We're going to sell a powered welding positioner: bolt the job to a round table, tilt it and turn it until every seam can be welded from above. Our first customers are three fabrication shops that now roll heavy frames over with a crane and lose hours doing it. They want machines on the floor soon, and after that I expect about 40 a year. We're small, so no tooling that needs hundreds of units to pay back, and a shop fitter should be able to get wearing parts from a bearing dealer. Aim for a build cost around $28,000.

It has to take 6,000 lb (2,722 kg) on a 60 in table, with the load's centre of gravity 12 in (305 mm) out from the face. It must also turn that load when it sits 12 in off the table's axis. Tilt runs from flat to 135°, in 75 seconds or less. Rotation is endless, 0.025 to 1 rpm. Jobs are clamped with 3/4 in studs. The flat table should come down to 1.25 m or lower for loading, yet a job 2.5 m across has to turn upright clear of the floor. Height only changes between jobs, and all these shops have an overhead crane.

They weld at up to 600 A, and the return current must not ruin bearings or gears. Expect spatter and grinding dust. Supply is 230 V three-phase, 25 A. If the power fails the load stays where it is, and nothing restarts by itself. The machine may be bolted down with 3/4 in anchors. Keep it under 2.6 t so that a 3 t crane can unload it, and within 2.4 by 1.8 m of floor with the table in any position.

**Design reasoning**

**What the load does to the machine**

The payload weighs 2,722 × 9.81 = 26.7 kN. Held 305 mm off the table's axis with the table upright, it asks 26.7 × 0.305 = 8.14 kN m of the rotation drive. For the tilt, every millimetre between tilt axis and table face adds to the lever, so I keep the table close. Spindle, ring gear and ribs need room, and the face ends up 231 mm from the axis. The tilt then holds 26.7 × 0.536 = 14.3 kN m with the table upright.

The tilt axis sits 1,009 mm up at the lowest setting and 782 mm ahead of two posts, so the load centre reaches 1,318 mm. That is 92 mm beyond the noses of the floor skids. The payload tips with 2.5 kN m, or 4.6 if it is also 305 mm off the table's axis; the machine's own 22 kN, centred about 0.7 m behind the noses, resists with some 15 kN m. It therefore needs no counterweight, which the 2.6 t limit would hardly allow. Four anchors cover knocks and crane mishaps.

**Height without a lifting drive**

A loaded lift would have to raise about 4.7 t on screws or cylinders, for an adjustment made between jobs. I let the customer's crane do it. The chassis has a plate sleeve round each channel post, and a 32 mm pin on each side carries the weight, except at the lowest setting, where gussets on the base do. Three post holes and two pin places on the chassis give six settings over 501.5 mm, at most 109 mm apart. Under load each pin settles with a 30 mm neck on the post's web, so it cannot walk out.

The price is play. The sleeves have 2 mm a side fore and aft so that they slide over a welded post. At the top setting only 307 mm of sleeve is still on the post, so the chassis nods by atan(4/307) = 0.75°. Clamp screws take out what they can reach, and slotted limit switches shift the tilt's end points by 1° to level the table.

The skids are 127 × 76 × 10 box in S355. With the heavy side over one skid, the floor pushes up with about 30 kN some 0.83 m ahead of the post. That is 25 kN m, or about 235 MPa before the gusset helps.

**Tilting 135° and staying there**

A hydraulic cylinder is the obvious rival. Over 135° its lever falls to cos 67.5° = 38% of its best at both ends, and it brings a power pack and needs a lock valve against a burst hose. I use gears: two toothed sectors, a pinion for each on a common cross shaft, and a worm set.

At the sectors' 449 mm pitch radius, the drive's rated 17.4 kN m is 39 kN of tooth force. On one sector 40 mm wide that gives about 380 MPa at the pinion's tooth root (Lewis, factor 0.30) and wrings the cradle. Two sectors halve it. The worm wheel sits near the far end of the shaft, so the near pinion would lag and shirk. An 88.9 mm tube welded over the long side makes that stretch 4.8 times as stiff as the bare 60 mm shaft.

The train is 15 × 52 × 106/17 = 4,863:1. A 2.2 kW brake motor gives 12 N m; at 39% efficiency that is about 22.8 kN m, more than the bought worm set should carry. Its 2,800 N m at the cross shaft make 17.4 kN m, so I rate the drive at that and set the motor's overload relay to match. The motor is built in frame 90, as the usual frame 100 would not fit the small gearbox. The single-start worm holds the load, backed by the motor's spring brake. Both reducers hang on their shafts, so the mesh can be set by shifting the shaft's bearings. A link with two rod ends takes the 9.9 kN reaction to a bulkhead.

The cradle swings on two 60 mm trunnion pins in spherical plain bearings. These accept two weldments that are slightly out of line, which saves line-boring the chassis. In the worst case a pin carries 26 kN of weight and 21 kN from the mesh. Over 55 mm from hub to bearing, that bends it to 121 MPa.

**Turning slowly, with 600 A passing through**

A geared slewing ring would combine bearing and gear, but I would still need a centre shaft to collect the current. I take a spindle in two opposed taper roller bearings from any dealer's list. Reckoned from the bearings' middles, the front one carries 26.7 × 724/284 = 68 kN from a payload centred on the upright table. A separate 110-tooth ring gear drives the table directly, so the spindle carries no drive torque.

A DC motor gives full torque at creep, where the table's 0.025 rpm is only 37 rpm at the motor. Belts, a 60:1 worm and the ring gear make 1,481:1. That yields 14.3 × 1,481 × 0.40 = 8.5 kN m creeping and 9.6 × 1,481 × 0.58 = 8.2 kN m at full speed. A running worm may not lock, so a 32 N m spring brake sits after the belts; a broken belt does not free the table. It holds 32 × 440 = 14 kN m.

The pinion overhangs its mounting plate and pushes with 24.7 kN. Two ribs and a web box the plate in, and the hardened pinion is crowned. I estimate up to 1,240 MPa on the flanks against 1,550 allowed, still to be tested.

The welding current leaves the bare table face through the spindle to a clamped bronze ring and three 200 A brushes. Brushes and earth lug are insulated from the frame, so no bearing or tooth lies on a path back to the welder, provided that the welder's output is not earthed as well.

**Making forty a year**

Most of the structure is laser- or flame-cut plate and sawn sections, welded and painted. Cutting files cost little to change after the first three machines. Seats that must be true, for the spindle housing, reducer and ring gear, are machined after welding. Only the spindle housing and reducer case are sand castings; the gear cases' caps and the reducer's cover are turned from cast bar. Both worm sets are bought matched.

The table starts as a 1,500 mm disc with a rolled 12 mm rim that brings it to 1,524 mm. It is faced to 25 mm after welding. Each of its six 21 mm slots runs over a channel rib, so the studs' nuts slide in from the outer end.

**Wiring, assembly and service**

The cabinet hangs behind the chassis, which keeps the width down. Only the rotation motor's conduit and the welding leads cross to the cradle, in a hanging loop. The endless axis carries no wiring. The stop button drops the main contactor and sets both brakes, and nothing starts again before a reset. Should a limit switch fail, a steel pin meets a block 1.5° further on. The motor then stalls, and its overload relay trips too late to cap the torque, so pin, block and gears must still be worked out for that.

The base is welded first and each sleeve is tacked round its own post. The tilt drive goes in from the front, then the complete cradle is lowered into mesh and pinned. The table follows on twelve screws from its face. For service the trunnion pins draw outward, the motor slides to slacken its belts, and the small tilt gearbox drops through the floor.

**Check against the brief**

- Load 305 mm out: met on the table's axis, 17.4 against 14.3 kN m from the load and about 0.3 from the machine itself, as the sectors and drive behind the tilt axis balance most of the table. If the load is also 305 mm off centre and high or low, an intermediate tilt needs about 17 kN m. A 1.5 kW motor, good for 15.5, would miss that: it takes 1.5 × 17/15.5 = 1.65 kW of the motor's 2.2, and 2,730 of the worm set's 2,800 N m. The small gearbox must still be checked for the torque, and so must the worm set, with its 3% in hand.
- Turning it 305 mm off axis: to be tested, as the calculation leaves only 1% in hand at full speed. If the worm set's maker can't confirm the worm's part in the 58% efficiency behind it, the motor must grow, and the supply has room for that only with the tilt locked out while the table turns.
- Table 60 in, 3/4 in studs: met, 1,524 mm and 21 mm slots.
- Tilt 0 to 135° in 75 s: met, 63 s. With the gussets under the chassis one pin spacing lower, 108.5 mm, the bare table's edge would come down to 104 mm above the floor, at 107°, and then pass about 35 mm from a brace level with the skids' tops. That could crush a foot, which needs 120 mm, or a leg, which needs 180. So the gussets stand 158.5 mm high and the brace between the skids lies on the floor, which keeps the edge 212 mm up and over 190 mm from the brace.
- Speed: 1 rpm met, 1,500/1,481 = 1.01; steadiness at 0.025 rpm to be tested. The motor has no tachometer in the model, so the drive's maker must first say whether it can hold 37 rpm without one.
- Height: met, 1,240 mm flat at the lowest. At the top the axis is at 1,510 mm, so a 2.5 m job clears the floor by 260 mm. The sleeves' short grip there needs a load test. The payload alone presses 26.7 × 1.318/0.307 = 115 kN on the ends of the two posts, so the stress in their flanges and in the sleeves has to be worked out first.
- 600 A: not shown; heating to be tested. The brushes' 3 × 200 A leave nothing for uneven sharing, so the split must be worked out or a fourth brush added. Bearings and gears are spared only if the welder's output is not earthed: is that so in all three shops?
- Spatter and dust: missed. The gear cases are sealed, but the sector teeth run open and the ring gear has only a skirt round it; both need cleaning. The meshes could also draw in a hand, so all three pinions must get fixed covers with wipers, whose clearance through the full tilt has to be worked out.
- Supply: to be tested. The two motors give 3.7 kW in all and draw about 5, but the rotation drive loads only two of the three lines. Some 15 A for its 10 A of direct current, 5.8 × 2.2/1.5 = 8.5 A for the tilt and 1 A for the controls make 24.5 of the 25 A when both run at full load. The tilt motor's starting current comes on top: the breaker's tripping curve must be checked against it, or the tilt locked out while the table turns.
- Power failure and restart: met by the brakes and the reset. The brakes hold 16 × 4,863 = 78 kN m at the tilt against 17, and 14 at the table against 8.1.
- Mass: met on an estimate of 2,270 kg; to be weighed.
- Floor space: met, 2,163 × 1,524 mm with the table at its furthest reach.
- Anchors: met, four 22 mm holes.
- Wearing parts from a dealer: met for bearings, seals and belts; missed for the worm sets, the pinions, the earth brushes, the collector ring and the tilt case's bronze bushes, which we must stock. Will the shops accept those from us?
- Cost, tooling and delivery: not costed. Quotes, shop hours, the two castings' patterns and the delivery times must be added up before release. Crane-set height, cut-plate weldments, self-aligning trunnions and bought worm sets help to keep the cost down.

The model below doesn't have the pinions' covers yet. I won't release it for building until they are in.

design.py (build123d, millimetres) builds the pieces and their assembly, and ends with product, the parts list, where each made piece names the folder of its shop programs. Its other words: bodies: what moves as one, the first standing still; joins: how the copies of a body hold; joints: a tree, each at 0 in the pose drawn; stops: copies that meet at the end of a range; couples: gears, screws, belts and cables; followers: pushed along until they touch; springs: their two ends; cables: drawn only; order: each copy with the way it comes from, and how far; show: about six seconds of the product at work; beside: lies by the product; carries: the load of its use; yearly: how many are made in a year; spec: the ratings, loads, sizes and flows of such a product; drives: what moves each axis; tools: tool points with their payload; unit: two parts of one bought reducer or screw. Part 1 of 6:

FILE: design.py
"""Gear-driven welding positioner, 6,000 lb: a base with two posts, a chassis pinned to them, a tilting cradle and a turning table."""
import math
from functools import cache

from build123d import *


X, Y, Z = Vector(1, 0, 0), Vector(0, 1, 0), Vector(0, 0, 1)
SIDES = (-1, 1)  # near, far
ON_FLOOR = (Align.CENTER, Align.CENTER, Align.MIN)
HANGING = (Align.CENTER, Align.CENTER, Align.MAX)
ROOT2 = math.sqrt(2)


def polar(radius, angle, centre=(0, 0)):
    return centre[0] + radius * math.cos(math.radians(angle)), centre[1] + radius * math.sin(math.radians(angle))


def circle_of(radius, count, start=0, centre=(0, 0)):
    return [polar(radius, start + 360 * k / count, centre) for k in range(count)]


def corners(dx, dy, centre=(0, 0)):
    return [(centre[0] + i * dx, centre[1] + j * dy) for i in SIDES for j in SIDES]


# Threads: size -> pitch, tap drill, clearance hole, spanner, head height, nut height
METRIC = {3: (0.5, 2.5, 3.4, 5.5, 2, 2.4), 4: (0.7, 3.3, 4.5, 7, 2.8, 3.2), 5: (0.8, 4.2, 5.5, 8, 3.5, 4.7), 6: (1, 5, 6.6, 10, 4, 5.2), 8: (1.25, 6.8, 9, 13, 5.3, 6.8),
          10: (1.5, 8.5, 11, 16, 6.4, 8.4), 12: (1.75, 10.2, 13.5, 18, 7.5, 10.8), 16: (2, 14, 17.5, 24, 10, 14.8), 20: (2.5, 17.5, 22, 30, 12.5, 18)}
CLEAR = {m: row[2] for m, row in METRIC.items()}
# DIN 6885 keys: width -> height, depth in the shaft, depth in the hub
KEYS = {8: (7, 4, 3.3), 14: (9, 5.5, 3.8), 18: (11, 7, 4.4)}
# Taper roller bearings: bore, outside, width in all, cone width, cup width, grams
TAPER = {"30305": (25, 62, 18.25, 17, 15, 260), "30208": (40, 80, 19.75, 18, 16, 420), "30209": (45, 85, 20.75, 19, 16, 480), "30212": (60, 110, 23.75, 22, 19, 880),
         "30220": (100, 180, 37, 34, 29, 3650), "32024": (120, 180, 38, 38, 29, 3250)}
# Flange bearing units: bore, flange side, bolt spacing, bolt hole, flange, housing height, housing diameter, insert diameter, ring diameter, ring length, height in all
UCF = {"UCF205": (25, 95, 70, 12, 14, 27, 68, 52, 33.7, 34.1, 35.8), "UCF212": (60, 175, 143, 19, 20, 48, 136, 110, 75.6, 65.1, 68.7)}
GRUB = {"UCF205": (6, 5, 31.5), "UCF212": (10, 8, 58.7)}  # their set screws: size, length, height
EDGE_BREAK = 0.4  # on the cut edges that a hand meets
# Tumbled pieces, and those that the mill chamfers all round (sectors, end plates, trunnion blocks, guide strips), are drawn sharp

# Axes
AXIS_X, AXIS_Z = 782, 1008.5  # the tilt axis, with the chassis at its lowest: the table's edge then stays 212 above the floor, clear of feet and legs
TILT_SHOWN, TILT_RANGE = 90, 135
LIFT = 501.5
TABLE_TURN = 4

# Base
SKID_H, SKID_W, SKID_WALL, SKID_R = 127, 76, 10, 12
SKID_Y, SKID_REAR, SKID_NOSE, NOSE_ANGLE = 680, -344, 1226, 42
SKID_IN = SKID_Y - SKID_W / 2
CAP_T = 6
VENT_D = 8  # every closed tube has a vent
TIE_X = 165  # a cross tie lies under each post flange
BRACE_H, BRACE_W, BRACE_WALL, BRACE_X, BRACE_ANGLE = 64, 38, 3, 527, 6
BRACE_L = SKID_IN / math.cos(math.radians(BRACE_ANGLE))
TAB, TAB_T, TAB_X, ANCHOR_D = 90, 20, (-280, 1020), 22  # anchor tabs inside the skids
POST_W, POST_FLANGE, POST_WALL, POST_Y, POST_TOP = 380, 85, 15, 664, 1094
POST_H = POST_TOP - SKID_H
STRIP_W, STRIP_T, STRIP_BACK = 78, 12, 3
POST_X = POST_W / 2 + STRIP_T
GUSSET_T, GUSSET_REAR, GUSSET_FRONT, GUSSET_LAND = 12, 118, 258, 22
PIN_D, PIN_Z, PIN_L, PIN_OUT = 40, 549.5, 128, 4
PIN_SHANK, PIN_NECK, PIN_NECK_L, PIN_PLAY = 32, 30, 18, 1  # the head stops on the post, whose web then sits in the neck and locks the loaded pin in
PIN_PITCH, PIN_HOLES, POST_HOLE = 108.5, 3, 35
PIN_LUG, PIN_LUG_L, PIN_LUG_END = 60, 210, 35  # a lug inside each post takes the pin at the three top settings
PIN_LUG_Z = PIN_Z + (PIN_HOLES - 1) * PIN_PITCH - LIFT
HANDLE_D, HANDLE_L, HANDLE_LEAN = 10, 130, 3
SLEEVE_SCREW_AT = (10, 486.5)

# Chassis
LOW, TOP, REAR = 285.5, 1041.5, -319
SIDE_Y, SIDE_T = 560, 15
SIDE_OUT = SIDE_Y + SIDE_T
REAR_T, REAR_Y = 12, 585
BACK = REAR - REAR_T
DECK_T, DECK_FRONT, DECK_Y = 15, -7, 570
FLOOR_T, FLOOR_R, APRON_L = 10, 15, 150  # the floor's front edge is bent up as an apron
FLOOR_NOTCH_X, FLOOR_NOTCH_Y = 150, (215, 420)  # with its motor off, the small tilt gearbox drops from the worm through here
SLEEVE_PLAY = (2, 3)  # a side, along and across: each sleeve is tacked round its own post of the finished base, on packers of these sizes
SLEEVE_X, SLEEVE_END_T, SLEEVE_OUT = POST_X + SLEEVE_PLAY[0], 20, 682
SLEEVE_END = SLEEVE_X + SLEEVE_END_T
SLEEVE_Y, SLEEVE_T = POST_Y + SLEEVE_PLAY[1], 12
RIB_T, RIB_W, RIB_TIP, RIB_Z = 15, 100, 9, (1023.5, 806.5, 536.5, LOW)
FRONT_RIB_L = 78
CLAMP_M, CLAMP_L, CLAMP_Y, CLAMP_Z, CLAMP_NUT_X = 20, 105, 622, (683.5, 340.5), -270
CLAMP_BLOCK, CLAMP_BLOCK_T = 50, 25
ARM_Y, ARM_IN, ARM_T, ARM_ROUND = 655, 535, 10, 8
ARM_END, ARM_UNDER, ARM_END_T = 94, 126, 12  # how far the arm's two 45 degree edges pass from the tilt axis
ARM_FOOT_Z, ARM_FOOT_T, ARM_FOOT_LIP = 488.5, 15, 10
ARM_PLATE_Y = ARM_Y - ARM_T


def on_arm(along, up):
    """A place at the arm's tip: along runs down its end face, up runs out of it."""
    return AXIS_X + (along + up) / ROOT2, AXIS_Z + (up - along) / ROOT2


def under_edge(z):
    return AXIS_X + ARM_UNDER * ROOT2 + z - AXIS_Z, z


ARM_TIP = on_arm(ARM_UNDER, -ARM_END)
ARM_KNEE = (AXIS_X - ARM_END * ROOT2 - (TOP - AXIS_Z), TOP)
ARM_END_FROM = (ARM_KNEE[0] - AXIS_X - (TOP - AXIS_Z)) / ROOT2
CHIN_X = 301
BLOCK_Y, BLOCK_T, BLOCK_R, BLOCK_BASE = 540, 100, 88, ARM_END - ARM_END_T
BLOCK_TOE, BLOCK_TOE_H, BLOCK_HEEL, BLOCK_HEEL_H = -137, 38, 102, 40
SHEAR_BAR = (18, 15)
# Spherical plain bearings GE60ES take up what the two weldments are out of line
TRUNNION_D, SWIVEL_D, SWIVEL_BALL, SWIVEL_INNER_W, SWIVEL_OUTER_W, SWIVEL_Y = 60, 90, 80, 44, 36, BLOCK_Y + BLOCK_T / 2
SWIVEL_SEAT, SWIVEL_SHOULDER, SWIVEL_COLLAR = SWIVEL_D - 0.03, 80, 68  # M7
TRUNNION_FROM, TRUNNION_TO, TRUNNION_HEAD_D, TRUNNION_HEAD_T = 410, 650, 85, 7  # a puller's jaws go behind the head
NIPPLE_UP, NIPPLE_L = -28, 22
EYE_X, EYE_Z, EYE_D, EYE_HOLE, EYE_T, EYE_REACH, EYE_SWING = 292, 973.5, 92, 54, 15, 52, 32
BADGE_AT, BADGE_W, BADGE_H, BADGE_T, BADGE_EDGE = (450, 839.5), 160, 158, 2, 9
BADGE_SCREWS = corners(BADGE_W / 2 - BADGE_EDGE, BADGE_H / 2 - BADGE_EDGE)
# The earth lug is a copper bar on two insulators; it passes the rear plate with air all round, so that no welding current returns through the chassis
INSULATOR_AF, INSULATOR_H, INSULATOR_THREAD, INSULATOR_X = 50, 80, 20, (-285, -225)
LUG_Y, LUG_Z, LUG_L, LUG_W, LUG_T, LUG_AIR = -483, LOW + FLOOR_T + INSULATOR_H, 64, 76, 10, 6
LUG_HOLES = [(BACK - 38, LUG_Y + s * 16) for s in SIDES]
LUG_TONGUE_W, RETURN_STUD = 50, (-170, LUG_Y)  # the brushes' leads are bolted to its inner end
INSULATORS = [(x, LUG_Y) for x in INSULATOR_X]
PAD, PAD_T = 190, 20  # thread pads of the cross shaft's bearings
MESH_BLOCK, MESH_GAP, MESH_SCREW = (40, 25, 25), 5, (12, 45)  # two screws with lock nuts shift each of these bearings, to set its pinion's backlash and make both pinions bear

# Cabinet
CAB_Y, CAB_LOW, CAB_TOP, CAB_DEPTH, CAB_T, CAB_R = 380, 476.5, 1043.5, 226, 2, 2
CAB_MID, CAB_H = (CAB_LOW + CAB_TOP) / 2, CAB_TOP - CAB_LOW
DOOR_SEAL_W, DOOR_SEAL_T, DOOR_SEAT = 12, 6, 4  # the cabinet's edge squeezes the foam from 6 to 4
DOOR_X, DOOR_LIP, DOOR_GAP, DOOR_OPEN = BACK - CAB_DEPTH - DOOR_SEAT, 20, 3, 188
DOOR_W, DOOR_H = 2 * (CAB_Y + DOOR_GAP + CAB_T), CAB_H + 2 * (DOOR_GAP + CAB_T)
HOOD_REAR, HOOD_FRONT, HOOD_Y, HOOD_T, CHEEK_T, CHEEK_H = -582, -195, 400, 10, 4, 129
HOOD_TOP = TOP + DECK_T + HOOD_T
FAR_CHEEK_REAR = -500  # cut back to let the door swing
LATCH_Z, HINGE_Z, HINGE_D, HINGE_L = (1010.5, 546.5), (948.5, 568.5), 12, 60
LATCH_PIVOT, LATCH_THROW, LATCH_TAIL, LATCH_W, LATCH_OPEN = 19.5, (6, -2), 57, 13, 130  # the bail's pin lies behind the lever's pivot and past dead centre
ELBOW_X, ELBOW_Z, ELBOW_OUT, ELBOW_HOLE, CONDUIT_D = -437, [680.5 - 37 * k for k in range(4)], 22, 20.5, 18
CONDUIT_HOLES, CONDUIT_HOLE_D = [(-418, 668.5 - 37 * k) for k in range(4)], 24
SIDE_SCREW = (-487, 930.5)
GLANDS, GLAND_HOLE = [(-385, -345), (-432, -345), (-432, 330)], 25.3  # supply, pedal, pendant
SWITCH_AT, SWITCH_HOLE, DOOR_STUD = (-250, 898.5), 22.5, (300, 608.5)
TIE_MOUNT_AT, TIE_MOUNT_HIGH = (-430, 608.5), 5  # holds the door's earth lead
# The panel and what it carries
PANEL_W, PANEL_H, PANEL_T, PANEL_GAP = 700, 500, 4, 8
PANEL_BOLTS = corners(320, 220)
DEVICES = {"Main switch": ((-SWITCH_AT[0], SWITCH_AT[1] - CAB_MID), 52, 64, 62, 3), "Breaker": ((290, 0), 54, 90, 72, 3), "Main contactor": ((170, 140), 45, 80, 90, 3), "Tilt starter": ((70, 130), 95, 130, 95, 6),
           "Power supply": ((-50, 130), 98, 130, 38, 5), "Rotation drive": ((-210, 100), 150, 190, 85, 8), "Terminal strip": ((160, -110), 200, 44, 35, 20),
           "Phase relay": ((205, 0), 36, 90, 70, 3), "Safety relay": ((130, 0), 45, 87, 121, 6)}  # place, width, height, depth, poles
DEVICE_FOOT, DEVICE_EAR = 4, 12
BOARD_AT, BOARD_W, BOARD_H, BOARD_T, BOARD_GAP, BOARD_HOLE = (-130, -120), 160, 100, 1.6, 10, 3.2
BOARD_SCREWS = [(x, s * (BOARD_H / 2 - 6)) for x in (6 - BOARD_W / 2, 0, BOARD_W / 2 - 6) for s in SIDES]
BOARD_TERMINALS = {"supply": (58, 42), "tilt": (20, 42), "safety": (-18, 42), "drive": (-50, 42), "pendant": (-38, -42), "switches": (40, -42)}
PEDAL_AT, PLUG_AT, PENDANT_AT = (-300, -1420), (-930, -1010), (-440, 798.5)
PEDAL_BASE, PEDAL_HOOD, PEDAL_TREAD, PEDAL_PIN, PEDAL_SWING = (132, 170, 3), (144, 125), (90, 120, 14), (53, 26), 3.3
PEG_D, PEG_HEAD, PEG_L, PENDANT_EYE, PENDANT_EYE_D = 10, 19, 50, 150, 22  # the pendant hangs on the far wall

# Tilt gearing: 3 diametral pitch
TILT_M, SECTOR_TEETH, TILT_PINION_TEETH, OPEN_PLAY = 25.4 / 3, 106, 17, 0.2
TILT_CUTTER = 8  # these teeth are milled with round roots, as the hob ends at module 6
SECTOR_Y, SECTOR_T, SECTOR_BOLTS = 446, 40, [polar(280, 105 + 30 * k) for k in range(6)]
SECTOR_OUT = SECTOR_Y + SECTOR_T
SECTOR_DOWELS, SECTOR_DOWEL = [polar(280, a) for a in (210, 240)], (16, 60)  # behind the arms
SECTOR_HOLES, SECTOR_HOLE = [(x, -396) for x in (-14, -54)], (5, 12)
SHAFT_ANGLE = 215  # cross shaft, pinions and tilt reducer
SHAFT_X, SHAFT_Z = polar(TILT_M * (SECTOR_TEETH + TILT_PINION_TEETH) / 2, SHAFT_ANGLE, (AXIS_X, AXIS_Z))
SHAFT_D, SHAFT_L, SHAFT_KEY = 60, 1110, 18
SHRUNK_BORE = SHAFT_D - 0.08  # wheel and pinions are shrunk on: their keys alone would not bear 2800 N m
TUBE_D, TUBE_WALL, TUBE_Y = 88.9, 25.4 * 9 / 16, (-400, 250)  # 3 1/2 x 9/16 in; it stiffens the shaft's long side, so that the near pinion takes its share
PINION_HUB_D, PINION_L, PINION_KEY_L, WHEEL_KEY_L = 100, 66, 63, 80
TILT_WORM_M, TILT_WHEEL_TEETH, TILT_CENTRES, TILT_WHEEL_W, TILT_WHEEL_HUB = 5, 52, 160, 50, (100, 90)
WORM_PLAY = 0.15  # both worm sets are bought matched, with ground worms and throated wheels
GASKET = 0.5  # picked from 0.3 to 0.8: under the caps to set the bearings' play, under the tilt case's sides to centre its wheel
CASE_Y, CASE_R, CASE_REAR, CASE_T, CASE_SIDE_T, CASE_ROOM_R = 340, 165, 230, 99, 25, 140
CASE_WORM_ROOM, CASE_BOLT_R, CASE_BOLT_X = (-202, -100, 105), 153, -217
CASE_BOLTS = [polar(CASE_BOLT_R, a) for a in (-100, -50, 0, 50, 100)] + [(CASE_BOLT_X, 0)] + [(x, s * 135) for x in (CASE_BOLT_X, -100) for s in SIDES]
CASE_DOWELS, CASE_DOWEL, CASE_DOWEL_IN = [polar(CASE_BOLT_R, s * 75) for s in SIDES], (12, 40), 15  # they fix the sides, and so the worm's centre distance
# One dowel of each side is a diamond pin: it holds across the line of the two, and gives 0.09 either way along it
DIAMOND_D, DIAMOND_L, DIAMOND_LAND, DIAMOND_W, DIAMOND_TIP = 11.96, 18, 2.5, 9, 1.5  # its head, shorter than the round dowel, which enters first
DIAMOND_SHANK, DIAMOND_COLLAR = CASE_DOWEL[0] + 0.02, (16, 2)  # p6; its collar lies in a recess of the case, shut in by the side
DIAMOND_RECESS = (DIAMOND_COLLAR[0] + 0.5, DIAMOND_COLLAR[1] + 0.2)
CASE_REAR_BOLTS = corners(28, 70)
CASE_PLUGS = [(30, 105), (30, -105)]
CASE_BUSH_D, CASE_BUSH_L, CASE_SEAL = 70, 16, (60, 80, 8)
WHEEL_FLOAT = 0.2  # of the tilt wheel's hub between the bushes' flanges, which keep its throat on the worm
TILT_CAP_D, TILT_CAP_T, CAP_SPIGOT, TILT_CAP_BOLTS, TILT_WORM_SEAL = 130, 14, 8, circle_of(52, 4, 45), (40, 62, 7)
CAGE_ROOM = {"30305": (54.5, 2.5), "30208": (70, 3.5), "30209": (75, 3.5), "30212": (97, 4)}  # bore and depth of the recess behind a cup, which clears the cage
RETAINER, RETAINER_DEEP = (47, 80, 10), 35  # a lip seal keeps the grease of the worm's upper bearing, which lies above the bath, and lets a surplus pass down
TILT_WORM_SEAT = CASE_R - CAP_SPIGOT - TAPER["30208"][2]
TILT_WORM_THREAD, TILT_WORM_KEY, STUB_D, TIGHT = 48, (250, 50), 25, 0.02  # TIGHT: how much a bearing's seat is over its bore
WORM_X = SHAFT_X - TILT_CENTRES
GEARBOX_RATIO, GEARBOX_DROP, GEARBOX_CENTRES, GEARBOX_FLANGE, GEARBOX_BOLTS = 15, 251, 63, 115, corners(48, 40)
GEARBOX_FOOT, GEARBOX_HOLLOW = 72, 112
TILT_WORM_END = GEARBOX_DROP + GEARBOX_HOLLOW / 2 - 1
# Both tilt reducers ride on their shafts and follow the setting of the mesh. A link of two rod ends takes the case's torque to the bulkhead, 9.9 kN at the rating
TORQUE_ARM_W, TORQUE_ARM_H, TORQUE_ARM_T = 96, 190, 15
LINK_LUG_T, LINK_LUG_R, LINK_LUG_FOOT, LINK_LUG_REACH, LINK_LUG_HOLE = 15, 26, 90, 36, 20.5
ROD_END_D, ROD_END_PITCH, ROD_END_BALL, ROD_END_W, ROD_END_EYE_W, ROD_END_AF, ROD_END_NECK = 20, 1.5, 34.93, 25, 18, 30, 27.5  # ISO 12240-4, series K
ROD_END_MALE, ROD_END_FEMALE = (50, 78, 47), (46, 77, 33)  # eye, length from the ball's centre, thread
LINK_L, LINK_WASHER, LINK_BOLT, LINK_BOLT_NECK = 128, (37, 21, 3), (60, 16, 22), (13.23, 4.8)  # ISO 7379: the bolt's shoulder, thread and length of thread
LINK_GAP, LINK_X = ROD_END_W + 2 * LINK_WASHER[2], SHAFT_X - CASE_REAR - TORQUE_ARM_T - LINK_LUG_REACH
BULKHEAD_T, BULKHEAD_Y, BULKHEAD_TOP, BULKHEAD_SCALLOP = 20, 275, 894.5, 30  # the scallop keeps its weld off the height pin
GEARBOX_ARM_T, GEARBOX_ARM_L, GEARBOX_ARM_R, RUBBER_BUSH = 10, 113, 24, (25, 10.2, 14)  # the small gearbox leans on the case through a rubber bush
MOTOR_D, MOTOR_L, BRAKE_MOTOR_L, MOTOR_SHAFT, MOTOR_SPIGOT, MOTOR_BOLTS = 174, 270, 350, (24, 50), 95, circle_of(57.5, 4, 45)  # frame 90, flange B14
MOTOR_TAIL, TILT_RPM, ROTATION_RPM = (124, 55), 1750, 1500
LIMIT_R, LIMIT_ANGLES, LIMIT_SCREWS = 380, (188, 203), [(-27, 0), (27, 0)]  # limit switches and their cams
LIMIT_SLOT, LIMIT_SHIM_T = 14, 4  # slots set a switch 1 degree either way, which levels the table at any height, and a picked shim sets its depth
CAM_D, CAM_TOP_D, CAM_T, CAM_SHANK, LIMIT_TRAVEL = 50, 22, 7, (16, 14), 3
CAM_LEAD = 2.4  # a switch opens 1.4 in, so many degrees before its cam's middle
CAMS = [polar(LIMIT_R, LIMIT_ANGLES[0] - TILT_SHOWN - CAM_LEAD), polar(LIMIT_R, LIMIT_ANGLES[1] + TILT_RANGE - TILT_SHOWN + CAM_LEAD)]
# Should a switch fail, one of two pins in the far sector meets a block on the side plate, with the switch still pressed
STOP_R, STOP_ANGLE, STOP_BLOCK, STOP_D, STOP_IN, STOP_OUT, OVERRUN = 328, 200.5, (80, 50, 64), 45, 30, 30, 1.5
STOP_LEAD = OVERRUN + math.degrees(math.asin((STOP_BLOCK[0] + STOP_D) / 2 / STOP_R))
STOP_PINS = [polar(STOP_R, STOP_ANGLE - TILT_SHOWN - STOP_LEAD), polar(STOP_R, STOP_ANGLE + TILT_RANGE - TILT_SHOWN + STOP_LEAD)]

# Cradle: x runs along the spindle from the tilt axis, z across it
END_T, END_R, END_FRONT, END_HALF = 20, 320, 105, 315
BEAM_Y = SECTOR_Y - END_T
BEAM_HALF, BEAM_T, BEAM_BACK, FRONT_X, FRONT_T = 154, 12, -225, 62, 25
REDUCER_SEAT, HOUSING_SEAT, HOUSING_SEAT_D, REDUCER_SEAT_D = FRONT_X + 3, FRONT_X + FRONT_T - 2, 330, 182  # both are faced after welding
LOBE_R, LOBE_FOOT, HUB_NOTCH = 120, 400, 44  # a notch in each end of the beam's front clears the trunnion's hub
# Two ribs and a web close a box behind the lobe, so that the overhung pinion does not twist it
LOBE_BOX_W, LOBE_BOX_DEPTH, LOBE_RIB_T, LOBE_RIB_H, LOBE_WEB_T, LOBE_WEB_H, LOBE_SADDLE_R = 188, 50, 12, 262, 10, 176, 92
BEAM_VENTS = corners(200, 70)
CHANNEL_W, CHANNEL_H, CHANNEL_WALL, CHANNEL_HOLE = 230, 65, 10, 115
HUB_D, HUB_FROM, HUB_TO, HUB_SCREW_Y, HUB_SCREW, HUB_SCREW_SEAT = 130, 405, 535, 510, (16, 40), (18, 26)
HUB_BORE, TRUNNION_SHIM = TRUNNION_D + 0.06, (75, 60.2, 2)  # shims are picked to centre the cradle and take out its end play
CLIPS = [(18, -350, (-320, 85)), (28, -250, (-190, 30))]  # for the rotation motor's conduit and the welding leads: size, y under the deck, place on the back channel
CLIP_X = -25
# Spindle, its housing and the earth brushes
HOUSING_D, HOUSING_FLANGE_D, HOUSING_FLANGE_T, HOUSING_NOSE, HOUSING_TAIL, HOUSING_BOLTS = 210, 300, 25, 132, -224, circle_of(128, 8, 22.5)
FRONT_CUP, REAR_CUP, SPINDLE_SEAL = 77, -170, (140, 180, 12)
FRONT_CONE, REAR_CONE = FRONT_CUP + TAPER["32024"][2], REAR_CUP - TAPER["30220"][2]
SPINDLE_SHIM = (120, 100.2, 2)  # picked so that the bearings just lose their play when the nut clamps ring, cone and shim hard on the spindle's shoulder
SPINDLE_SHOULDER = REAR_CONE + TAPER["30220"][3] + SPINDLE_SHIM[2]
HOUSING_NIPPLE_X, NIPPLE_ACCESS_D = (38, -150), 24  # one for each bearing, reached through the beam's bottom
SPINDLE_FLANGE_D, SPINDLE_FLANGE_T, SPIGOT_D, SPIGOT_L, PILOT_D, SPINDLE_TAIL = 215, 40, 100, 40, 76.2, -262
COLLECTOR_D, COLLECTOR_T, COLLECTOR_FACE, NUT_D, NUT_T = 204, 14, -240, 130, 18
BRUSH_D, BRUSH_L, BRUSH_R, BRUSH_ANGLES = 30, 36, 86, (300, 240, 180)
HOLDER_D, HOLDER_FLANGE_D, HOLDER_FLANGE_T, HOLDER_IN, HOLDER_OUT, HOLDER_SCREW, LEAD_HOLE = 40, 72, 6, 46, 24, 28, 16
SPRING_D, SPRING_WIRE, SPRING_FREE = 26, 2.5, 46
SPRING_L = COLLECTOR_FACE - BRUSH_L - (BEAM_BACK - CHANNEL_H - HOLDER_OUT + 5)

# Table
TABLE_D, TABLE_T, TABLE_BACK = 1524, 25, 206
RIM_T = 12  # a rolled band brings the disc up to 60 in, as the cutting table takes 1500
SLOTS, SLOT_W, SLOT_FROM, SLOT_TO = 6, 21, 200, 700  # for 3/4 in bolts, one over each channel rib
TABLE_SCREWS = circle_of(85, 12, 15)
TABLE_DOWEL_AT, TABLE_DOWEL, TABLE_DOWEL_OUT, TABLE_DOWEL_HOLE = (85, 0), (12, 30), 14, 12.5  # the spigot centres the table; one dowel in a loose hole lines up its screws
TABLE_HUB_AF, TABLE_HUB_T, TABLE_HUB_WEB, TABLE_HUB_RECESS = 300, 50, 20, SPINDLE_FLANGE_D + 1  # the ribs are welded to its six flats
SPINDLE_FACE, SPIGOT_ROOM = TABLE_BACK - TABLE_HUB_WEB, SPIGOT_D + 2
TABLE_RIB_W, TABLE_RIB_H, TABLE_RIB_WALL, TABLE_RIB_FROM, TABLE_RIB_TO = 76, 45, 6, TABLE_HUB_AF / 2, 735
SKIRT_R, SKIRT_T, SKIRT_H, SKIRT_SEAM = 515, 3, 88, 90
SKIRT_NOTCH = math.degrees(math.asin((TABLE_RIB_W / 2 + 0.4) / (SKIRT_R - SKIRT_T)))
# Ring gear and pinion
RING_M, RING_TEETH, PINION_TEETH, SHIFT, RING_W, RING_BORE = 6, 110, 15, 0.3, 50, 520
RING_PLAY, PINION_W = 0.3, RING_W + 4  # the teeth of both are induction-hardened to 52 HRC
PINION_CROWN = 0.04  # keeps the load off the ends of the teeth, which are drawn straight
SEAT_D, SEAT_BORE, SEAT_T, RING_SCREWS, RING_DOWELS, DOWEL = 620, 500, 15, circle_of(285, 12, 15), circle_of(285, 2, 30), (12, 60)
RING_X = TABLE_BACK - TABLE_RIB_H - SEAT_T - RING_W
PINION_ANGLE = 83
PINION_AT = polar(RING_M * (RING_TEETH + PINION_TEETH) / 2, PINION_ANGLE)

# Rotation reducer: z runs along its output shaft from the worm's plane, y toward the worm and the feet
REDUCER_X, WORM_M, WHEEL_TEETH, CENTRES, WHEEL_W, WHEEL_HUB = -50, 3.5, 60, 125, 34, (80, 60)
DRAFT = 1.5
DRUM_R, DRUM_ROOM_R, DRUM_FRONT, DRUM_REAR, DRUM_WALL, BOSS_D, BOSS_REAR = 128, 112, 42, -30, 9, 145, -62
BARREL_L, BARREL_W, BARREL_Y, PAD_X, PAD_TOP, WORM_ROOM = 212, 76, (80, 240), 114, 216, (156, 88, 222, 64)
FOOT_X, FOOT_Y, FOOT_Z, FOOT_HOLE = (84, 117), (228, 271), 82, 14
FIN_L, FIN_T, FIN_Z, FIN_Y = 196, 4.5, 49, [86 + 11 * k for k in range(12)]
COVER_BOLTS, COVER_T, COVER_HUB_D, COVER_PILOT_D, COVER_PILOT_L = [polar(120, a) for a in (0, 45, 135, 180, 225, 270, 315)], 12, 178, 124, 20
COVER_SEAT, COVER_PLUG, MOUNT_BOLTS = REDUCER_SEAT - REDUCER_X, (0, 101), circle_of(76, 6)
END_CAP_T, END_CAP_DOME, END_CAP_BOLTS = 12, (95, 18), circle_of(60, 6)
OUT_CONE, OUT_SEAT_D, OUT_KEY = 95, 50, (14, 56)  # inside of the reducer
WHEEL_BORE = OUT_SEAT_D - 0.065  # shrunk on
PINION_FROM = RING_X - REDUCER_X - (PINION_W - RING_W) / 2
WORM_CAP_D, WORM_CAP_T, WORM_CAP_BOLTS, WORM_SEAL = 92, 12, circle_of(38, 4, 45), (25, 40, 7)
WORM_SEAT = PAD_X - CAP_SPIGOT - TAPER["30305"][2]
WORM_THREAD, WORM_FAN_END, WORM_END, SMALL_KEY = 32, 147, 168, (8, 25)
WORM_COLLAR = (32, 6)  # the shoulder that a 30305 cone asks for; it passes the wheel's throat
FAN_D, FAN_T, COWL_D, COWL_T, COWL_L, COWL_R, GRILLE_D = 98, 14, 112, 1.5, 38, 8, 8
GRILLE = [q for k in (1, 2, 3) for q in circle_of(12.5 * k, 6 * k)]
COWL_TAB_W, COWL_TAB_T, COWL_TAB_TOP, COWL_SCREWS = 56, 3, 88, [(-17, 77), (17, 77)]
# Motor, belt and jack shaft, behind the guard and the near sector
WORM_AT = (REDUCER_X, PINION_AT[1] + CENTRES)
MOTOR_AT, MOTOR_Y, MOTOR_ADJUST = (-145, 262), -365, (-19, 15)  # the motor slides down to tighten the belts, and up to change them
SLIDE_T, SLIDE_X, SLIDE_Z, SLIDE_EAR, SLIDE_BOLTS = 10, (-55, 167), (-85, 100), (40, 148), [(150, -55), (150, 62), (-35, 112)]  # the motor's plate, about its shaft
SLIDE_RECESS, SLIDE_SINK = (MOTOR_SPIGOT + 0.06, 4), 19
TENSION_AT, TENSION_BLOCK, TENSION_SCREW = (-120, 382), (30, 16, 20), (8, 60)  # a screw pushes the plate down
BRACKET_T, BRACKET_R, BRACKET_FOOT, BRACKET_HALF, ACCESS_D, PULLEY_WINDOW = 10, 16, 58, 131, 20, 72
BRACKET_BOLTS = [(x, MOTOR_Y - 46) for x in (-185, -80, 30)]
SMALL_PULLEY, LARGE_PULLEY, PULLEY_W, BELT_Y, GROOVES = 63, 212, 28, -403, (-6, 6)  # pitch diameters; two grooves SPZ to ISO 4183
PULLEY_HUB_D, SMALL_HUB_L, LARGE_HUB_L = 45, 25, 11
BELT_W, BELT_H, BELT_RISE, BELT_ANGLE, GROOVE_DEPTH, GROOVE_ANGLES = 8.5, 8, 2, 36, 11, {SMALL_PULLEY: 34, LARGE_PULLEY: 38}  # the width is at the pitch line
# A spring-applied brake on the jack shaft holds the table when the drive stops, the power fails or the belts break
BRAKE_D, BRAKE_L, BRAKE_BOLTS, BRAKE_HOLE, BRAKE_SLEEVE, BRAKE_SPACER = 148, 63.9, circle_of(66, 3, 90), 6.4, 11, (14, 6.4, 45)
BRAKE_FLANGE, BRAKE_DISC, BRAKE_PLATE, BRAKE_GAP, BRAKE_HUB = 9, (119, 10), 8, 0.3, (42, 25)
BRAKE_Y = MOTOR_Y + BRAKE_SPACER[2]
# The jack shaft runs in two bearings on the motor's bracket, one each side of the brake; an Oldham coupling takes up what the worm is out of line with it
JACK_PLATE_R, JACK_PLATE_T, JACK_HOLE, JACK_SPACER, JACK_SPACERS = 98, 10, 42, (20, 10.5, 120), circle_of(88, 3)
COUPLING_D, COUPLING_HUB_L, COUPLING_GAP, COUPLING_TONGUE, COUPLING_PLAY, COUPLING_KEY = 68, 28, 22, (16, 9), 0.5, 15  # the gap lies between the shafts' ends, each key's middle so far from its end
JACK_FROM = PINION_AT[0] - WORM_END - COUPLING_GAP
JACK_L = round(JACK_FROM - BELT_Y + PULLEY_W / 2 + 3)
GUARD_AT, GUARD_R, GUARD_LOW, GUARD_DEPTH, GUARD_T, GUARD_SLOT = (-69, 535), 137, 412, 132, 2, 2 * JACK_PLATE_R + 6
BRAKE_COVER_R, BRAKE_COVER_L, SHAFT_SLOT = JACK_PLATE_R + 6, 102, 40
SHAFT_GUARD_R, SHAFT_GUARD_L = 42, 101
APRON_LOW, APRON_LAP, APRON_DEPTH, GUARD_BOLTS = 162, 15, 50, [(36, 205), (36, 275)]
BRACKET_X = (GUARD_AT[0] - BRACKET_HALF, GUARD_AT[0] + BRACKET_HALF)


# Shapes that many pieces use

def frame(origin, z=Z, x=None):
    return Location(Plane(origin=origin, x_dir=x, z_dir=z))


def outline(*points):
    with BuildSketch() as sketch:
        Polygon(*points, align=None)
    return sketch.sketch


def patch(x0, x1, y0, y1, radius=0):
    with BuildSketch() as sketch:
        with Locations(((x0 + x1) / 2, (y0 + y1) / 2)):
            RectangleRounded(abs(x1 - x0), abs(y1 - y0), radius) if radius else Rectangle(abs(x1 - x0), abs(y1 - y0))
    return sketch.sketch


def hexagon(across_flats, z=0):
    with BuildSketch(Plane.XY.offset(z)) as sketch:
        RegularPolygon(across_flats / 2, 6, major_radius=False)
    return sketch.sketch


def broken(profile, size=0.6):
    """A turned profile of (diameter, z) with every square outside corner chamfered."""
    sense = math.copysign(1, sum(a[0] * b[1] - a[1] * b[0] for a, b in zip(profile, profile[1:] + profile[:1])))
    out = []
    for before, here, after in zip(profile[-1:] + profile[:-1], profile, profile[1:] + profile[:1]):
        a, b = (Vector((q[0] - here[0]) / 2, q[1] - here[1]) for q in (before, after))
        if here[0] and abs(a.dot(b)) < 1e-9 and sense * b.cross(a).Z > 0 and min(a.length, b.length) > 1.5 * size:
            out += [(round(here[0] + 2 * size * v.X / v.length, 3), round(here[1] + size * v.Y / v.length, 3)) for v in (a, b)]
        else:
            out.append(here)
    return out


def half_section(profile):
    """What a turned piece is revolved from; profile: (diameter, z)."""
    return Plane.XZ * outline(*[(d / 2, z) for d, z in profile])


def tube_profile(outside, bore, z0, z1):
    return broken([(outside, z1), (outside, z0), (bore, z0), (bore, z1)])


def box_section(w, h, wall, radius):
    return patch(-w / 2, w / 2, -h / 2, h / 2, radius) - patch(wall - w / 2, w / 2 - wall, wall - h / 2, h / 2 - wall, radius - wall)


def channel_section(w, h, wall, radius=0):
    """Back on y = 0, legs toward +y; radius: inside, if it is bent from sheet."""
    whole = patch(-w / 2, w / 2, 0, 3 * h, radius and radius + wall) - patch(wall - w / 2, w / 2 - wall, wall, 3 * h - wall, radius)
    return whole & patch(-w, w, -1, h)


def open_edges(plate, top, under=None):
    """The upper and lower edges of a plate's cut faces that look those ways, the same for both if not given; the others lie in welds."""
    walls = lambda ways: [face for face in plate.faces() if any(face.normal_at().get_angle(way) < 1 for way in ways)]
    return [face.edges().sort_by(Axis.Z)[k] for k, ways in ((-1, top), (0, top if under is None else under)) for face in walls(ways)]


class TappedHole(BasePartObject):
    """A blind thread along -z, with its tap drill two pitches deeper."""

    def __init__(self, m, depth):
        pitch, core = METRIC[m][:2]
        cutter = Solid.make_cylinder(m / 2, depth, Plane.XY.offset(-depth)) + Solid.make_cylinder(core / 2, depth + 2 * pitch, Plane.XY.offset(-depth - 2 * pitch))
        super().__init__(cutter, mode=Mode.SUBTRACT)


class BlindHole(BasePartObject):
    """A plain hole along -z."""

    def __init__(self, d, depth):
        super().__init__(Solid.make_cylinder(d / 2, depth, Plane.XY.offset(-depth)), mode=Mode.SUBTRACT)


def keyseat(shaft_d, width, length, z):
    """The room for a key in the +x side of a shaft along z."""
    with BuildPart(mode=Mode.PRIVATE) as seat:
        with BuildSketch(Plane.YZ.offset(shaft_d / 2 - KEYS[width][1])):
            with Locations((0, z)):
                SlotOverall(length, width, rotation=90)
        extrude(amount=width)
    return seat.part


def keyway(bore, width):
    """The outline of a keyway in the +x side of a hub."""
    return patch(0, bore / 2 + KEYS[width][2], -width / 2, width / 2)


def gap_flank(module, teeth, play, r, shift=0):
    """Where the involute flank of a tooth gap passes radius r, as (radius, degrees from the gap's middle)."""
    pitch = module * teeth / 2
    base = pitch * math.cos(math.radians(20))
    involute = lambda q: math.sqrt(max(q * q / base / base - 1, 0)) - math.acos(min(base / q, 1))
    half_gap = ((math.pi / 4 - shift * math.tan(math.radians(20))) * module + play / 2) / pitch
    return r, math.degrees(half_gap + involute(r) - involute(pitch))


def gap_edges(module, teeth, play, shift=0, cutter=None):
    """One side of a tooth gap, from the tip to the root, as arcs of three (radius, degrees from the gap's middle). The root is a hob's, or round if a cutter mills it."""
    pitch, slope = module * teeth / 2, math.tan(math.radians(20))
    base, tip, root = pitch * math.cos(math.radians(20)), pitch + (1 + shift) * module, pitch - (1.25 - shift) * module
    flank = lambda r: gap_flank(module, teeth, play, r, shift)
    if cutter:
        low = max(base + 0.1, pitch - 0.88 * module)
        foot = []
    else:
        nose = 0.21 * module
        deep, aside = pitch - root - nose, (math.pi / 4 - 1.25 * slope) * module + play / 2 - nose * math.tan(math.radians(35))

        def trochoid(angle):
            run, across = polar(nose, angle)[0] + deep / math.tan(math.radians(angle)), pitch - deep - polar(nose, angle)[1]
            return math.hypot(run, across), math.degrees(math.atan2(run, across) - (deep / math.tan(math.radians(angle)) - aside) / pitch)

        low = max(trochoid(20)[0], base + 0.1)
        foot = [[flank(low), trochoid(32), trochoid(50)], [trochoid(50), trochoid(68), trochoid(90)]] if teeth < 40 else [[flank(low), trochoid(45), trochoid(90)]]
    shares = [(1, 0.65, 0.35), (0.35, 0.15, 0)] if teeth < 40 else [(1, 0.5, 0)]
    return [[flank(low + share * (tip - low)) for share in arc] for arc in shares] + foot, root


def gear_outline(module, teeth, play, shift=0, cutter=None):
    """All the teeth, with one on +x."""
    side, root = gap_edges(module, teeth, play, shift, cutter)
    (tip, mouth), last = side[0][0], side[-1][-1]
    other = [[(r, -a) for r, a in arc] for arc in side]
    arcs = [*other, [(last[0], -last[1]), (root, 0), last], *(arc[::-1] for arc in side[::-1]), [(tip, mouth), (tip, 180 / teeth), (tip, 360 / teeth - mouth)]]
    return Face(Wire([Edge.make_three_point_arc(*(polar(r, a + 360 * (k + 0.5) / teeth) for r, a in arc)) for k in range(teeth) for arc in arcs]))


def worm_sizes(module, teeth, centres):
    """Pitch diameter, lead angle and lead of the single-start worm that suits a wheel; the module is the axial one."""
    d = 2 * centres - module * teeth
    return d, math.degrees(math.atan(module / d)), math.pi * module


def throated_rim(module, teeth, centres, width):
    """A worm wheel without its hub, with a tooth on +x at z = 0: throat and teeth wrap round the worm."""
    d, angle, _ = worm_sizes(module, teeth, centres)
    pitch = module * teeth / 2
    flank = [gap_flank(module, teeth, WORM_PLAY, pitch + k * module) for k in (-1.25, 0, 1.5)]
    left, right = ([polar(r, s * a) for r, a in flank] for s in SIDES)
    with BuildSketch(mode=Mode.PRIVATE) as section:
        with BuildLine():
            ThreePointArc(*left)
            Line(left[-1], right[-1])
            ThreePointArc(*right)
            Line(right[0], left[0])
        make_face()
    sweep_axis = Axis((pitch + 0.9 * d, 0, 0), Y)  # the hobbed gaps are drawn as arcs that just clear the worm
    gap = revolve(section.face().rotate(sweep_axis, -40), sweep_axis, 80, mode=Mode.PRIVATE).rotate(Axis.X, -angle)
    with BuildPart(mode=Mode.PRIVATE) as rim:
        with BuildSketch(Plane.XZ):
            add(patch(0, pitch + 1.3 * module, -width / 2, width / 2))
            with Locations((centres, 0)):
                Circle(d / 2 - module, mode=Mode.SUBTRACT)
        revolve(axis=Axis.Z)
        with PolarLocations(0, teeth, 180 / teeth):
            add(gap, mode=Mode.SUBTRACT)
    return rim.part


def worm_groove_floor(module, lead):
    return round(lead / 2 + WORM_PLAY - 2.5 * module * math.tan(math.radians(20)), 2)


def worm_grooves(module, teeth, centres, half_length):
    """The turns of a worm's groove; one lies on +x at z = 0."""
    d, _, lead = worm_sizes(module, teeth, centres)
    root, high, floor = round(d - 2.5 * module, 1) / 2, 2.25 * module + 0.5, worm_groove_floor(module, lead) / 2
    mouth = floor + high * math.tan(math.radians(20))
    section = Plane.XZ * outline((root, -floor), (root + high, -mouth), (root + high, mouth), (root, floor))
    turn = Solid.sweep(section.face(), Wire([Edge.make_helix(lead, lead, root)]), is_frenet=True)
    count = math.ceil(half_length / lead + 0.5)
    return [Pos(0, 0, k * lead) * turn for k in range(-count, count)]


def meshing_turn(turn, teeth, toward, mate_teeth):
    """How far the mate is turned whose axis lies toward that angle from a gear that is turned so far."""
    return toward + 180 + 180 / mate_teeth - (turn - toward) * teeth / mate_teeth


def vee_half(angle, rise):
    """Half the width of a belt or its groove, so far above the pitch line."""
    return round(BELT_W / 2 + rise * math.tan(math.radians(angle / 2)), 2)


def groove_profile(pitch_d, z=0):
    top = pitch_d + 2 * BELT_RISE
    mouth, floor = (vee_half(GROOVE_ANGLES[pitch_d], rise) for rise in (BELT_RISE, BELT_RISE - GROOVE_DEPTH))
    return [(top, z + mouth), (top - 2 * GROOVE_DEPTH, z + floor), (top - 2 * GROOVE_DEPTH, z - floor), (top, z - mouth)]


# Base

def make_skid():
    """Along z from its rear end, x up."""
    with BuildPart() as skid:
        extrude(box_section(SKID_H, SKID_W, SKID_WALL, SKID_R), SKID_NOSE - SKID_REAR)
        split(bisect_by=Plane((-SKID_H / 2, 0, SKID_NOSE - SKID_REAR), z_dir=Rot(0, NOSE_ANGLE, 0).z_axis.direction), keep=Keep.BOTTOM)
        with Locations(frame((-SKID_H / 2, 0, -SKID_REAR), -X)):
            BlindHole(VENT_D, SKID_WALL)
    return skid.part


def make_skid_cap():
    with BuildPart() as cap:
        extrude(patch(-SKID_H / 2, SKID_H / 2, -SKID_W / 2, SKID_W / 2, SKID_R - 2), CAP_T)
    return cap.part


def make_nose_cap():
    with BuildPart() as cap:
        extrude(patch(0, round(SKID_H / math.cos(math.radians(NOSE_ANGLE)) - CAP_T), -SKID_W / 2, SKID_W / 2, SKID_R - 2), CAP_T)
    return cap.part


def make_cross_tie():
    with BuildPart() as tie:
        extrude(box_section(SKID_H, SKID_W, SKID_WALL, SKID_R), SKID_IN, both=True)
        with Locations(frame((-SKID_H / 2, 0, 0), -X)):
            BlindHole(VENT_D, SKID_WALL)
    return tie.part


def make_brace():
    """Half of the shallow vee between the skids; both ends are cut parallel."""
    way = Rot(0, BRACE_ANGLE, 0).z_axis.direction
    with BuildPart() as brace:
        extrude(box_section(BRACE_W, BRACE_H, BRACE_WALL, BRACE_WALL + 1), BRACE_L, both=True)
        split(bisect_by=Plane(Z * BRACE_L / 2, z_dir=way), keep=Keep.BOTTOM)
        split(bisect_by=Plane(Z * -BRACE_L / 2, z_dir=way), keep=Keep.TOP)
        with Locations(frame((-BRACE_W / 2, 0, BRACE_L / 2 - 40), -X)):
            BlindHole(VENT_D, BRACE_WALL)
    return brace.part


def make_anchor_tab():
    with BuildPart() as tab:
        extrude(patch(-TAB / 2, TAB / 2, -TAB / 2, TAB / 2, 6), TAB_T)
        Hole(ANCHOR_D / 2)
    return tab.part


def make_post():
    with BuildPart() as post:
        extrude(channel_section(POST_W, POST_FLANGE, POST_WALL), POST_H)
        chamfer(post.edges().group_by(Axis.Z)[-1], EDGE_BREAK)
        with Locations(*[frame((0, 0, PIN_Z - SKID_H + k * PIN_PITCH), -Y) for k in range(PIN_HOLES)]):
            BlindHole(POST_HOLE, POST_WALL)
    return post.part


def make_guide_strip():
    with BuildPart() as strip:
        extrude(patch(0, STRIP_W, 0, POST_H), STRIP_T)
    return strip.part


def gusset_outline(length):
    """The land on top is the chassis' lowest stop."""
    return outline((0, 0), (length, 0), (length, 4), (GUSSET_LAND, LOW - SKID_H), (0, LOW - SKID_H))


def make_rear_gusset():
    with BuildPart() as gusset:
        extrude(gusset_outline(GUSSET_REAR), GUSSET_T)
    return gusset.part


def make_front_gusset():
    with BuildPart() as gusset:
        extrude(gusset_outline(GUSSET_FRONT), GUSSET_T)
    return gusset.part


PIN_HEAD_L = SLEEVE_Y + SLEEVE_T + PIN_OUT - POST_Y
HEIGHT_PIN = broken([(0, 0), (PIN_D, 0), (PIN_D, -PIN_HEAD_L), (PIN_SHANK, -PIN_HEAD_L), (PIN_SHANK, 6 - PIN_L), (PIN_SHANK - 6, -PIN_L), (0, -PIN_L)])


def make_height_pin():
    with BuildPart() as pin:
        revolve(half_section(HEIGHT_PIN), Axis.Z)
        revolve(Plane.XZ * patch(PIN_NECK / 2, PIN_D, -PIN_HEAD_L - PIN_NECK_L, -PIN_HEAD_L), Axis.Z, mode=Mode.SUBTRACT)
    return pin.part


def make_pin_handle():
    with BuildPart() as handle:
        Cylinder(HANDLE_D / 2, HANDLE_L)
    return handle.part


# Chassis: the long plates are drawn on the machine's x and z

LIMITS = [polar(LIMIT_R, a, (AXIS_X, AXIS_Z)) for a in LIMIT_ANGLES]
LIMIT_HOLES = [polar(along, a + 90, centre) for a, centre in zip(LIMIT_ANGLES, LIMITS) for along, _ in LIMIT_SCREWS]
PAD_BOLTS = corners(UCF["UCF212"][2] / 2, UCF["UCF212"][2] / 2)
SHAFT_BOLTS = [(SHAFT_X + x, SHAFT_Z + z) for x, z in PAD_BOLTS]


def make_side_plate(far=False):
    with BuildPart() as plate:
        extrude(outline((REAR, LOW), (CHIN_X, LOW), (CHIN_X, CHIN_X - under_edge(0)[0]), ARM_TIP, ARM_KNEE, (REAR, TOP)), SIDE_T)
        chamfer(open_edges(plate, [Y, -Y, X, X - Y]), EDGE_BREAK)
        with Locations((0, PIN_Z)):
            Hole((PIN_SHANK + PIN_PLAY) / 2)
        with Locations(*SHAFT_BOLTS):
            Hole(CLEAR[16] / 2)
        if far:
            with Locations(*LIMIT_HOLES):
                Hole(5 / 2)
    return plate.part


def make_far_side_plate():
    return make_side_plate(far=True)


def make_bearing_pad():
    with BuildPart() as pad:
        extrude(patch(-PAD / 2, PAD / 2, -PAD / 2, PAD / 2, 10), PAD_T)
        with Locations(*PAD_BOLTS):
            Hole(16 / 2)
    return pad.part


def make_pin_lug():
    """Along z, with the pin's hole on the y axis."""
    with BuildPart() as lug:
        with Locations((0, 0, -PIN_LUG_END)):
            Box(PIN_LUG, PIN_LUG, PIN_LUG_L, align=ON_FLOOR)
        with Locations(frame((0, PIN_LUG / 2, 0), Y)):
            BlindHole(PIN_SHANK + PIN_PLAY, PIN_LUG)
    return lug.part


def make_mesh_block():
    with BuildPart() as block:
        Box(*MESH_BLOCK, align=ON_FLOOR)
        Hole(MESH_SCREW[0] / 2)
    return block.part


def make_stop_block():
    with BuildPart() as block:
        Box(*STOP_BLOCK, align=ON_FLOOR)
    return block.part

def make_rear_plate():
    with BuildPart() as plate:
        extrude(patch(-REAR_Y, REAR_Y, LOW, TOP), REAR_T)
        chamfer(open_edges(plate, [X, -X], [X, -X, -Y]), EDGE_BREAK)
        with Locations(*[(y, CAB_MID + z) for y, z in PANEL_BOLTS]):
            Hole(10 / 2)
        with Locations(*CONDUIT_HOLES):
            Hole(CONDUIT_HOLE_D / 2)
        with BuildSketch():
            with Locations((LUG_Y, LUG_Z + LUG_T / 2)):
                RectangleRounded(LUG_TONGUE_W + 2 * LUG_AIR, LUG_T + 2 * LUG_AIR, LUG_AIR)
        extrude(amount=REAR_T, mode=Mode.SUBTRACT)
    return plate.part


FLOOR_BEND = under_edge(LOW)[0] - REAR  # from the rear edge to the corner of the bend, outside


def floor_openings():
    with BuildSketch() as sketch:
        add(patch(FLOOR_NOTCH_X - REAR, FLOOR_BEND + 2 * APRON_L, *FLOOR_NOTCH_Y, 20))
        with Locations(*[(x - REAR, y) for x, y in INSULATORS]):
            Circle(CLEAR[10] / 2)
    return sketch.sketch


def make_floor_plate():
    bend = (FLOOR_BEND, 0)
    inner = (FLOOR_BEND - FLOOR_T * math.tan(math.radians(22.5)), FLOOR_T)
    with BuildPart() as floor:
        with BuildSketch(Plane.XZ) as section:
            Polygon((0, 0), bend, polar(APRON_L, 45, bend), polar(FLOOR_T, 135, polar(APRON_L, 45, bend)), inner, (0, FLOOR_T), align=None)
            fillet(section.vertices().sort_by_distance(bend)[0], FLOOR_R + FLOOR_T)
            fillet(section.vertices().sort_by_distance(inner)[0], FLOOR_R)
        extrude(amount=SIDE_Y, both=True)
        extrude(floor_openings(), APRON_L, mode=Mode.SUBTRACT)
    return floor.part


def clip_sizes(d):
    """Of a P-clip: the height of its middle, and how far its screw lies to the side."""
    return d / 2 + 2.8, d / 2 + 8


DECK_CLIP_SCREWS = [(CLIP_X, y + clip_sizes(d)[1]) for d, y, _ in CLIPS]


def make_deck_plate():
    with BuildPart() as plate:
        extrude(patch(BACK, DECK_FRONT, -DECK_Y, DECK_Y), DECK_T)
        chamfer(open_edges(plate, [X, -X, Y, -Y], [X]), EDGE_BREAK)
        with Locations(*[frame((*q, 0), -Z) for q in DECK_CLIP_SCREWS]):
            TappedHole(6, 10)
    return plate.part


def make_bulkhead():
    """Holds the tilt drive's torque link."""
    with BuildPart() as plate:
        extrude(patch(BULKHEAD_Y, SIDE_Y, LOW + FLOOR_T, BULKHEAD_TOP), BULKHEAD_T)
        with Locations((SIDE_Y, PIN_Z)):
            Hole(BULKHEAD_SCALLOP)
    return plate.part


def make_link_lug():
    """Its hole lies on the origin, its foot toward -x."""
    with BuildPart() as lug:
        with BuildSketch():
            with BuildLine():
                foot = Line((-LINK_LUG_REACH, -LINK_LUG_FOOT / 2), (-LINK_LUG_REACH, LINK_LUG_FOOT / 2))
                nose = CenterArc((0, 0), LINK_LUG_R, -55, 110)
                Line(foot @ 0, nose @ 0)
                Line(foot @ 1, nose @ 1)
            make_face()
        extrude(amount=LINK_LUG_T, dir=Z)
        Hole(LINK_LUG_HOLE / 2)
    return lug.part


def make_sleeve_plate():
    with BuildPart() as plate:
        extrude(patch(-SLEEVE_X, SLEEVE_X, LOW, TOP), SLEEVE_T)
        chamfer(open_edges(plate, [Y, -Y]), EDGE_BREAK)
        with Locations((0, PIN_Z)):
            Hole((PIN_D + PIN_PLAY) / 2)
        with Locations(SLEEVE_SCREW_AT):
            Hole(6 / 2)
    return plate.part


def make_sleeve_front():
    with BuildPart() as plate:
        extrude(patch(0, SLEEVE_OUT - SIDE_OUT, LOW, TOP), SLEEVE_END_T)
        chamfer(open_edges(plate, [X, Y, -Y]), EDGE_BREAK)
    return plate.part


def make_sleeve_rear():
    with BuildPart() as plate:
        extrude(patch(0, SLEEVE_OUT - SIDE_OUT, LOW, TOP), SLEEVE_END_T)
        chamfer(open_edges(plate, [X, Y, -Y]), EDGE_BREAK)
        with Locations(*[(CLAMP_Y - SIDE_OUT, z) for z in CLAMP_Z]):
            Hole(CLEAR[CLAMP_M] / 2)
    return plate.part


def rib_outline(length):
    return outline((0, 0), (length, 0), (length, RIB_TIP), (6, RIB_W), (0, RIB_W))


def make_sleeve_rib():
    with BuildPart() as rib:
        extrude(rib_outline(-REAR - SLEEVE_END), RIB_T)
    return rib.part


def make_front_rib():
    with BuildPart() as rib:
        extrude(rib_outline(FRONT_RIB_L), RIB_T)
    return rib.part


def make_clamp_block():
    with BuildPart() as block:
        Box(CLAMP_BLOCK, CLAMP_BLOCK, CLAMP_BLOCK_T, align=ON_FLOOR)
        Hole(CLAMP_M / 2)
    return block.part


def make_arm_plate():
    with BuildPart() as plate:
        extrude(outline((SLEEVE_END, ARM_FOOT_Z), under_edge(ARM_FOOT_Z), ARM_TIP, ARM_KNEE, (ARM_KNEE[0], TOP - ARM_T), (SLEEVE_END, TOP - ARM_T)), ARM_T)
        chamfer(open_edges(plate, [X - Y]), EDGE_BREAK)
        with Locations(BADGE_AT):
            with Locations(*BADGE_SCREWS):
                Hole(4 / 2)
    return plate.part


ARM_TOP_END = math.floor(ARM_KNEE[0])
ARM_UNDER_L = math.floor(math.dist(ARM_TIP, under_edge(ARM_FOOT_Z)))


def make_arm_top():
    """Lies on the arm's plate; its outer edge, toward +y, is rounded."""
    with BuildPart() as plate:
        Box(ARM_TOP_END - SLEEVE_END, ARM_Y - SIDE_OUT, ARM_T, align=(Align.CENTER, Align.MIN, Align.MIN))
        fillet(plate.edges().group_by(Axis.Z)[-1].sort_by(Axis.Y)[-1], ARM_ROUND)
    return plate.part


def make_arm_ledge():
    """Carries the arm's top face inward over the cross shaft's bearing."""
    with BuildPart() as plate:
        extrude(patch(SLEEVE_END, ARM_TOP_END, 0, SIDE_Y - ARM_IN), ARM_T)
    return plate.part
